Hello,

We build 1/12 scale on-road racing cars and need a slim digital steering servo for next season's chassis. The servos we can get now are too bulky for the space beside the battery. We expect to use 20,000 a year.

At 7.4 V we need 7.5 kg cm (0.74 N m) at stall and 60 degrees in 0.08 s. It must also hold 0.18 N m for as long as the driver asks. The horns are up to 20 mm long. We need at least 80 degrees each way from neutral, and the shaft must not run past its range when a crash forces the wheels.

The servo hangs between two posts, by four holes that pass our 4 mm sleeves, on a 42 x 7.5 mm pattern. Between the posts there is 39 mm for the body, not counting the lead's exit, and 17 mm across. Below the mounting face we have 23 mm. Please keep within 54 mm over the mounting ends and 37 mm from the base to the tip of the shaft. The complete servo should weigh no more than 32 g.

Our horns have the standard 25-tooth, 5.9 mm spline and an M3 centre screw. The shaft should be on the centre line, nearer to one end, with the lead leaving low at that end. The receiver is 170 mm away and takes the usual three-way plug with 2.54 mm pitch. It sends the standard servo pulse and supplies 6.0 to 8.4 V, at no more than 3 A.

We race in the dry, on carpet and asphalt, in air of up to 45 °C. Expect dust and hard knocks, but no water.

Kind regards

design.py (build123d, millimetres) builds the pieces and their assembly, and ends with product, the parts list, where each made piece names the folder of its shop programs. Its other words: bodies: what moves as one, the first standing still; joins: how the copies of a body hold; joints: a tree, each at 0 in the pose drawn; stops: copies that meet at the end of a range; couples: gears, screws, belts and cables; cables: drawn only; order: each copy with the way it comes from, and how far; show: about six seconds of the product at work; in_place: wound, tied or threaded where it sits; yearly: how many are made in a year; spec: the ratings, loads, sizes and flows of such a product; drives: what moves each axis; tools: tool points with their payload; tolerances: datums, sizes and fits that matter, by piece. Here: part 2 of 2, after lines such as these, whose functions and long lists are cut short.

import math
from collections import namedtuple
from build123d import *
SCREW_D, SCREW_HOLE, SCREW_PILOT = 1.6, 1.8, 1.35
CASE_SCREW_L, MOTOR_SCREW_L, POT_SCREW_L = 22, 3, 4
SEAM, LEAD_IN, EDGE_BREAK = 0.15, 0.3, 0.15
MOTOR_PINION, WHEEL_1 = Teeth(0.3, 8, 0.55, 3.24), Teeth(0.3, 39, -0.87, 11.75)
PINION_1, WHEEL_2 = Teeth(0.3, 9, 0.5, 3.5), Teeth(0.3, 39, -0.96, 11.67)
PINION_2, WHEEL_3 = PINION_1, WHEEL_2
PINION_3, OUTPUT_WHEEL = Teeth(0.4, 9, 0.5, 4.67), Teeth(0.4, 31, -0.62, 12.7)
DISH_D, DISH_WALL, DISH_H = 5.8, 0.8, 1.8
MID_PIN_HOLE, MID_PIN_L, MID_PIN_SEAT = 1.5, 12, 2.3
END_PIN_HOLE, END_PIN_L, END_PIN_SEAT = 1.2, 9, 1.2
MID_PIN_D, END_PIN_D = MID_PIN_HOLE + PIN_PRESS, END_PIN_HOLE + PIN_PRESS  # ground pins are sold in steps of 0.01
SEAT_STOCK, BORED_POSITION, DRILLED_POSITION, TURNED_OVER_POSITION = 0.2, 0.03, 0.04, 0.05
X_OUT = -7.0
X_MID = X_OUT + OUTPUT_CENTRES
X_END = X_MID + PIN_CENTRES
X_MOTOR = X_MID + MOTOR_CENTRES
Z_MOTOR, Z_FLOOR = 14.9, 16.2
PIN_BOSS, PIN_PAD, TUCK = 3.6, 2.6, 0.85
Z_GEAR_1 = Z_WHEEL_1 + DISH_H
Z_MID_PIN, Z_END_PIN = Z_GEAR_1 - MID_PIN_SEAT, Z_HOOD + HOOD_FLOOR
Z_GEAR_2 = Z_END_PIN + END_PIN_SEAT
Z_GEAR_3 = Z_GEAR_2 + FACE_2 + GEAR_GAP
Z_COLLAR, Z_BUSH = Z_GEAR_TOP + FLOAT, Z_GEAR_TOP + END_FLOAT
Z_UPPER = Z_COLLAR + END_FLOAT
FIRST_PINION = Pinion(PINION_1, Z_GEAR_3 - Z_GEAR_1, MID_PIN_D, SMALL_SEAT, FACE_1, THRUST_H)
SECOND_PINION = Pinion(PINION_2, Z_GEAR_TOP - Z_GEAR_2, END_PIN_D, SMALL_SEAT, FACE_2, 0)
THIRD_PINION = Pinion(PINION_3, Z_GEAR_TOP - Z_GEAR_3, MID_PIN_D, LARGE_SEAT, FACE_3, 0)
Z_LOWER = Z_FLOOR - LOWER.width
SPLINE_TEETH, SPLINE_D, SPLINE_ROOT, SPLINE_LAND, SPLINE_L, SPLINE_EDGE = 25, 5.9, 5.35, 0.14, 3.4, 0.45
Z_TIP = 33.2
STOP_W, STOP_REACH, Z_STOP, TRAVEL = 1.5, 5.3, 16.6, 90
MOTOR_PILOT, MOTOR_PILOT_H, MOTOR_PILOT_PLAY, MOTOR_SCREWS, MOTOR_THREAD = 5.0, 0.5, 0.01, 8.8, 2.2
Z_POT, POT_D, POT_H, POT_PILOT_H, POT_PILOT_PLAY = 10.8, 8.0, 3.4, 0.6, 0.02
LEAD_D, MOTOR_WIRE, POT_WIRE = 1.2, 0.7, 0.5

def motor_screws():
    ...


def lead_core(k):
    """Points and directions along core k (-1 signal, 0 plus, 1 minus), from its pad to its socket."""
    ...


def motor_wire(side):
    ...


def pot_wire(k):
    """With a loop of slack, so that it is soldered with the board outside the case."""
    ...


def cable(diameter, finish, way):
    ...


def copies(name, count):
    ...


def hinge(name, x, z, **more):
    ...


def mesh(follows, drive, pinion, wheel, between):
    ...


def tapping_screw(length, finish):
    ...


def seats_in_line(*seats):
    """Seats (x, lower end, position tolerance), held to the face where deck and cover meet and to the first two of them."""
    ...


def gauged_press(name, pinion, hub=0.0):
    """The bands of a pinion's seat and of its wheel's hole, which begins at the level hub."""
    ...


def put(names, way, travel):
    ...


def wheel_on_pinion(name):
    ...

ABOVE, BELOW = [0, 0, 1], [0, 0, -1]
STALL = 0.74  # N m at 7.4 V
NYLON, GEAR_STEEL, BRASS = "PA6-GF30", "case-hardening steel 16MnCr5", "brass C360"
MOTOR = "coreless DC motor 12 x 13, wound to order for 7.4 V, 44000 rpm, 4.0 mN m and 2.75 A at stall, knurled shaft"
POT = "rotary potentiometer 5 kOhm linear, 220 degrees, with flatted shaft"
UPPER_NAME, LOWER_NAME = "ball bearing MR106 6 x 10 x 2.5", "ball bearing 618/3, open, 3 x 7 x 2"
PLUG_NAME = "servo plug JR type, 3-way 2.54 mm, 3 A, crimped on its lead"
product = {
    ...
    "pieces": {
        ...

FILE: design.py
        "First pinion": {"folder": "first_pinion", "material": GEAR_STEEL, "finish": "steel"},
        "Second wheel": {"folder": "second_wheel", "material": GEAR_STEEL, "finish": "steel"},
        "Second pinion": {"folder": "second_pinion", "material": GEAR_STEEL, "finish": "steel"},
        "Third wheel": {"folder": "third_wheel", "material": GEAR_STEEL, "finish": "steel"},
        "Third pinion": {"folder": "third_pinion", "material": GEAR_STEEL, "finish": "steel"},
        "Motor pinion": {"folder": "motor_pinion", "material": BRASS, "finish": "brass"},
        "Middle bush": {"folder": "middle_bush", "material": BRASS, "finish": "brass"},
        "End bush": {"folder": "end_bush", "material": BRASS, "finish": "brass"},
        "Coupler": {"folder": "coupler", "material": "acetal (POM)", "finish": "white plastic"},
        "Grommet": {"folder": "grommet", "material": "rubber NBR", "finish": "black rubber"},
        "Insulating pad": {"folder": "insulating_pad", "material": "foam", "finish": "dark grey foam"},
        "Board": {"folder": "board", "material": "FR4", "finish": "green plastic"},
        "Case screw": tapping_screw(CASE_SCREW_L, "blackened steel"),
        "Potentiometer screw": tapping_screw(POT_SCREW_L, "zinc steel"),
        "Motor screw": {"bought": f"ISO7045 M{SCREW_D}x{MOTOR_SCREW_L}"},  # set with thread lock
        "Middle pin": {"bought": f"hardened and ground dowel pin {MID_PIN_D:.2f} x {MID_PIN_L}", "material": "bearing steel 100Cr6", "finish": "steel"},
        "End pin": {"bought": f"hardened and ground dowel pin {END_PIN_D:.2f} x {END_PIN_L}", "material": "bearing steel 100Cr6", "finish": "steel"},
        "Upper bearing inner ring": {"bought": UPPER_NAME, "material": "bearing steel 100Cr6", "finish": "steel", "grams": 0.18},
        "Upper bearing outer ring": {"bought": UPPER_NAME, "material": "bearing steel 100Cr6", "finish": "steel", "grams": 0.38},
        "Lower bearing inner ring": {"bought": LOWER_NAME, "material": "bearing steel 100Cr6", "finish": "steel", "grams": 0.08},
        "Lower bearing outer ring": {"bought": LOWER_NAME, "material": "bearing steel 100Cr6", "finish": "steel", "grams": 0.24},
        "Motor stator": {"bought": MOTOR, "material": "steel", "finish": "zinc steel", "grams": 4.7,
                         "threads": [{"male": False, "d": SCREW_D, "pitch": 0.35, "from": [0, y, 0], "to": [0, y, -MOTOR_THREAD]} for _, y in motor_screws()]},
        "Motor rotor": {"bought": MOTOR, "material": "steel", "finish": "copper", "grams": 0.9},
        "Suppression capacitor": {"bought": "ceramic capacitor 0603, 2.2 nF 50 V X7R, soft termination", "material": "ceramic", "finish": "beige plastic", "grams": 0.004},
        "Potentiometer": {"bought": POT, "material": "PBT-GF30", "finish": "black plastic", "grams": 0.6},
        "Potentiometer shaft": {"bought": POT, "material": "brass C360", "finish": "brass", "grams": 0.2},
        "Plug housing": {"bought": PLUG_NAME, "material": "PA6", "finish": "black plastic", "grams": 0.2},
        "Twist tie": {"bought": "twist tie, PVC-covered wire 1.5", "material": "PVC", "finish": "black plastic"},
        "Plug socket": {"bought": PLUG_NAME, "material": "phosphor bronze", "finish": "gold", "grams": 0.07},
    },
    "bodies": {
        "case": ["Middle case-1"],
        "output": ["Output gear-1", "Upper bearing inner ring-1", "Lower bearing inner ring-1", "Coupler-1", "Potentiometer shaft-1"],
        "third gear": ["Third wheel-1", "Third pinion-1"],
        "second gear": ["Second wheel-1", "Second pinion-1"],
        "first gear": ["First wheel-1", "First pinion-1"],
        "rotor": ["Motor rotor-1", "Motor pinion-1"],
    },
    # The bearings' inner rings are a push fit on the output, and the coupler is keyed to output and potentiometer
    "joins": [
        ["Middle bush-1", "Gear cover-1", "press"], ["End bush-1", "Gear cover-1", "press"],
        ["Middle pin-1", "Gear deck-1", "press"], ["End pin-1", "Gear deck-1", "press"],
        ["Upper bearing outer ring-1", "Gear cover-1", "press"], ["Lower bearing outer ring-1", "Gear deck-1", "press"],
        ["First wheel-1", "First pinion-1", "press"], ["Second wheel-1", "Second pinion-1", "press"], ["Third wheel-1", "Third pinion-1", "press"],
        ["Motor pinion-1", "Motor rotor-1", "press"],
        *[[chip, "Motor stator-1", "solder"] for chip in copies("Suppression capacitor", 2)],
        # Self-adhesive
        ["Label-1", "Gear cover-1", "glue"], ["Insulating pad-1", "Bottom cover-1", "glue"],
    ],
    # The motor's pilot seat lies under the hood, and is finished from below with the deck turned over
    "tolerances": {
        "Gear deck": seats_in_line((X_OUT, Z_LOWER, BORED_POSITION), (X_END, Z_END_PIN, DRILLED_POSITION),
                                   (X_MID, Z_MID_PIN, DRILLED_POSITION), (X_OUT, Z_POT, BORED_POSITION),
                                   (X_MOTOR, Z_MOTOR - LEAD_IN, TURNED_OVER_POSITION)),
        "Gear cover": seats_in_line((X_OUT, Z_UPPER, BORED_POSITION), (X_END, Z_BUSH, BORED_POSITION), (X_MID, Z_BUSH, BORED_POSITION)),
        **gauged_press("First", FIRST_PINION, DISH_H), **gauged_press("Second", SECOND_PINION), **gauged_press("Third", THIRD_PINION),
    },
    "joints": [
        hinge("output", X_OUT, Z_UPPER, range=[-TRAVEL, TRAVEL]),
        hinge("third gear", X_MID, Z_GEAR_3), hinge("second gear", X_END, Z_GEAR_2),
        hinge("first gear", X_MID, Z_GEAR_1), hinge("rotor", X_MOTOR, Z_MOTOR),
    ],
    "stops": [{"joint": "output", "at": at, "between": ["Output gear-1", "Gear deck-1"]} for at in (-TRAVEL, TRAVEL)],
    "couples": [
        mesh("third gear", "output", PINION_3, OUTPUT_WHEEL, ["Third pinion-1", "Output gear-1"]),
        mesh("second gear", "third gear", PINION_2, WHEEL_3, ["Second pinion-1", "Third wheel-1"]),
        mesh("first gear", "second gear", PINION_1, WHEEL_2, ["First pinion-1", "Second wheel-1"]),
        mesh("rotor", "first gear", MOTOR_PINION, WHEEL_1, ["Motor pinion-1", "First wheel-1"]),
    ],
    # The winding gives 6.5 kg cm and 0.09 s per 60 degrees at 6.0 V; from 7.4 V up the controller's current limit sets the stall torque.
    # A quarter of stall lasts: the motor then sheds 1.2 W through the aluminium case.
    "drives": [{"joint": "output", "by": ["Motor stator-1", "Motor rotor-1"], "rated": 0.18, "peak": STALL, "speed": 750, "brake": False}],
    "tools": [{"on": "Output gear-1", "at": [X_OUT, 0, Z_TIP], "payload_kg": 0.9}],
    # Rails: 6.0 to 8.4 V, 3 A peak, from the receiver by the lead's plus and minus cores to J1 and J2; 3.3 V, 15 mA, from the regulator U2.
    # Command: the lead's third core to J3, and on to the controller U1.
    # Motor (3 A at stall on 8.4 V): interlocked H bridge Q1 to Q4 (5 A), by the two motor wires from J4 and J5. It brakes through Q2 and Q4
    # (3 A, none from the supply); by the shunt R9 and its amplifier U3 the controller holds stall and reversal to 2.5 A, and a lasting stall to 0.65 A.
    # A capacitor from each brush to the can takes the sparks' noise.
    # Potentiometer: 3.3 V, wiper and ground by three wires from J6 to J8, the wiper to the controller's converter.
    "cables": [
        *[cable(LEAD_D, "black plastic", lead_core(k)) for k in (-1, 0, 1)],
        *[cable(MOTOR_WIRE, finish, motor_wire(side)) for side, finish in ((-1, "black plastic"), (1, "red plastic"))],
        *[cable(POT_WIRE, finish, pot_wire(k)) for k, finish in ((-1, "red plastic"), (0, "yellow plastic"), (1, "black plastic"))],
    ],
    "order": [
        {"put": ["Gear deck-1"]},
        put(["Lower bearing inner ring-1", "Lower bearing outer ring-1"], ABOVE, 8),
        put(["End pin-1"], ABOVE, 6),
        {"group": "motor", "steps": [{"put": ["Motor stator-1", "Motor rotor-1"]}, put(["Motor pinion-1"], ABOVE, 5), put(copies("Suppression capacitor", 2), BELOW, 3)]},
        put(["@motor"], BELOW, 10),
        put(copies("Motor screw", 2), ABOVE, 8),
        {"group": "sensor", "steps": [{"put": ["Potentiometer-1", "Potentiometer shaft-1"]}, put(["Coupler-1"], ABOVE, 5)]},
        put(["@sensor"], BELOW, 16),
        put(copies("Potentiometer screw", 2), BELOW, 14),
        # One gripper tucks the first gear under the hood and holds it, while the other presses the middle pin home through it
        wheel_on_pinion("First"), {"put": ["@First"], "path": [[-TUCK, 0, 0], [0, 0, 12]]},
        put(["Middle pin-1"], ABOVE, 8),
        wheel_on_pinion("Second"), put(["@Second"], ABOVE, 12),
        wheel_on_pinion("Third"), put(["@Third"], ABOVE, 12),
        put(["Output gear-1"], ABOVE, 16),
        {"group": "cover", "steps": [{"put": ["Gear cover-1"]}, put(["Middle bush-1", "End bush-1"], BELOW, 14),
                                     put(["Upper bearing inner ring-1", "Upper bearing outer ring-1"], BELOW, 14)]},
        put(["@cover"], ABOVE, 20),
        put(["Middle case-1"], BELOW, 16),
        # Lead and potentiometer wires are soldered before the board goes in, the motor wires after; all get a dab of glue
        put(["Board-1", "Grommet-1"], BELOW, 8),
        {"group": "base", "steps": [{"put": ["Bottom cover-1"]}, put(["Insulating pad-1"], ABOVE, 6)]},
        put(["@base"], BELOW, 8),
        put(copies("Case screw", 4), BELOW, 26),
        put(["Label-1"], ABOVE, 6),
        # The plug comes crimped on the lead and goes in with it
        put(["Plug housing-1", *copies("Plug socket", 3)], ABOVE, 10),
        {"put": ["Twist tie-1"], "in_place": "tied"},
    ],
    "show": [{"move": {"output": at}, "seconds": seconds} for at, seconds in ((45, 0.8), (-45, 1.2), (85, 1.5), (-85, 1.7), (0, 1.0))],
    "spec": {
        "size": [None, None, Z_TIP], "grams": 28.5, "volts": 7.4, "watts": 18,
        "mates": [["Output gear-1", "M3"]],
        "loads": [{"joint": "output", "newton_metres": STALL}, {"on": "Output gear-1", "newtons": 37, "way": [0, 1, 0], "at": [X_OUT, 0, Z_TIP - SPLINE_L / 2]}],
    },
}
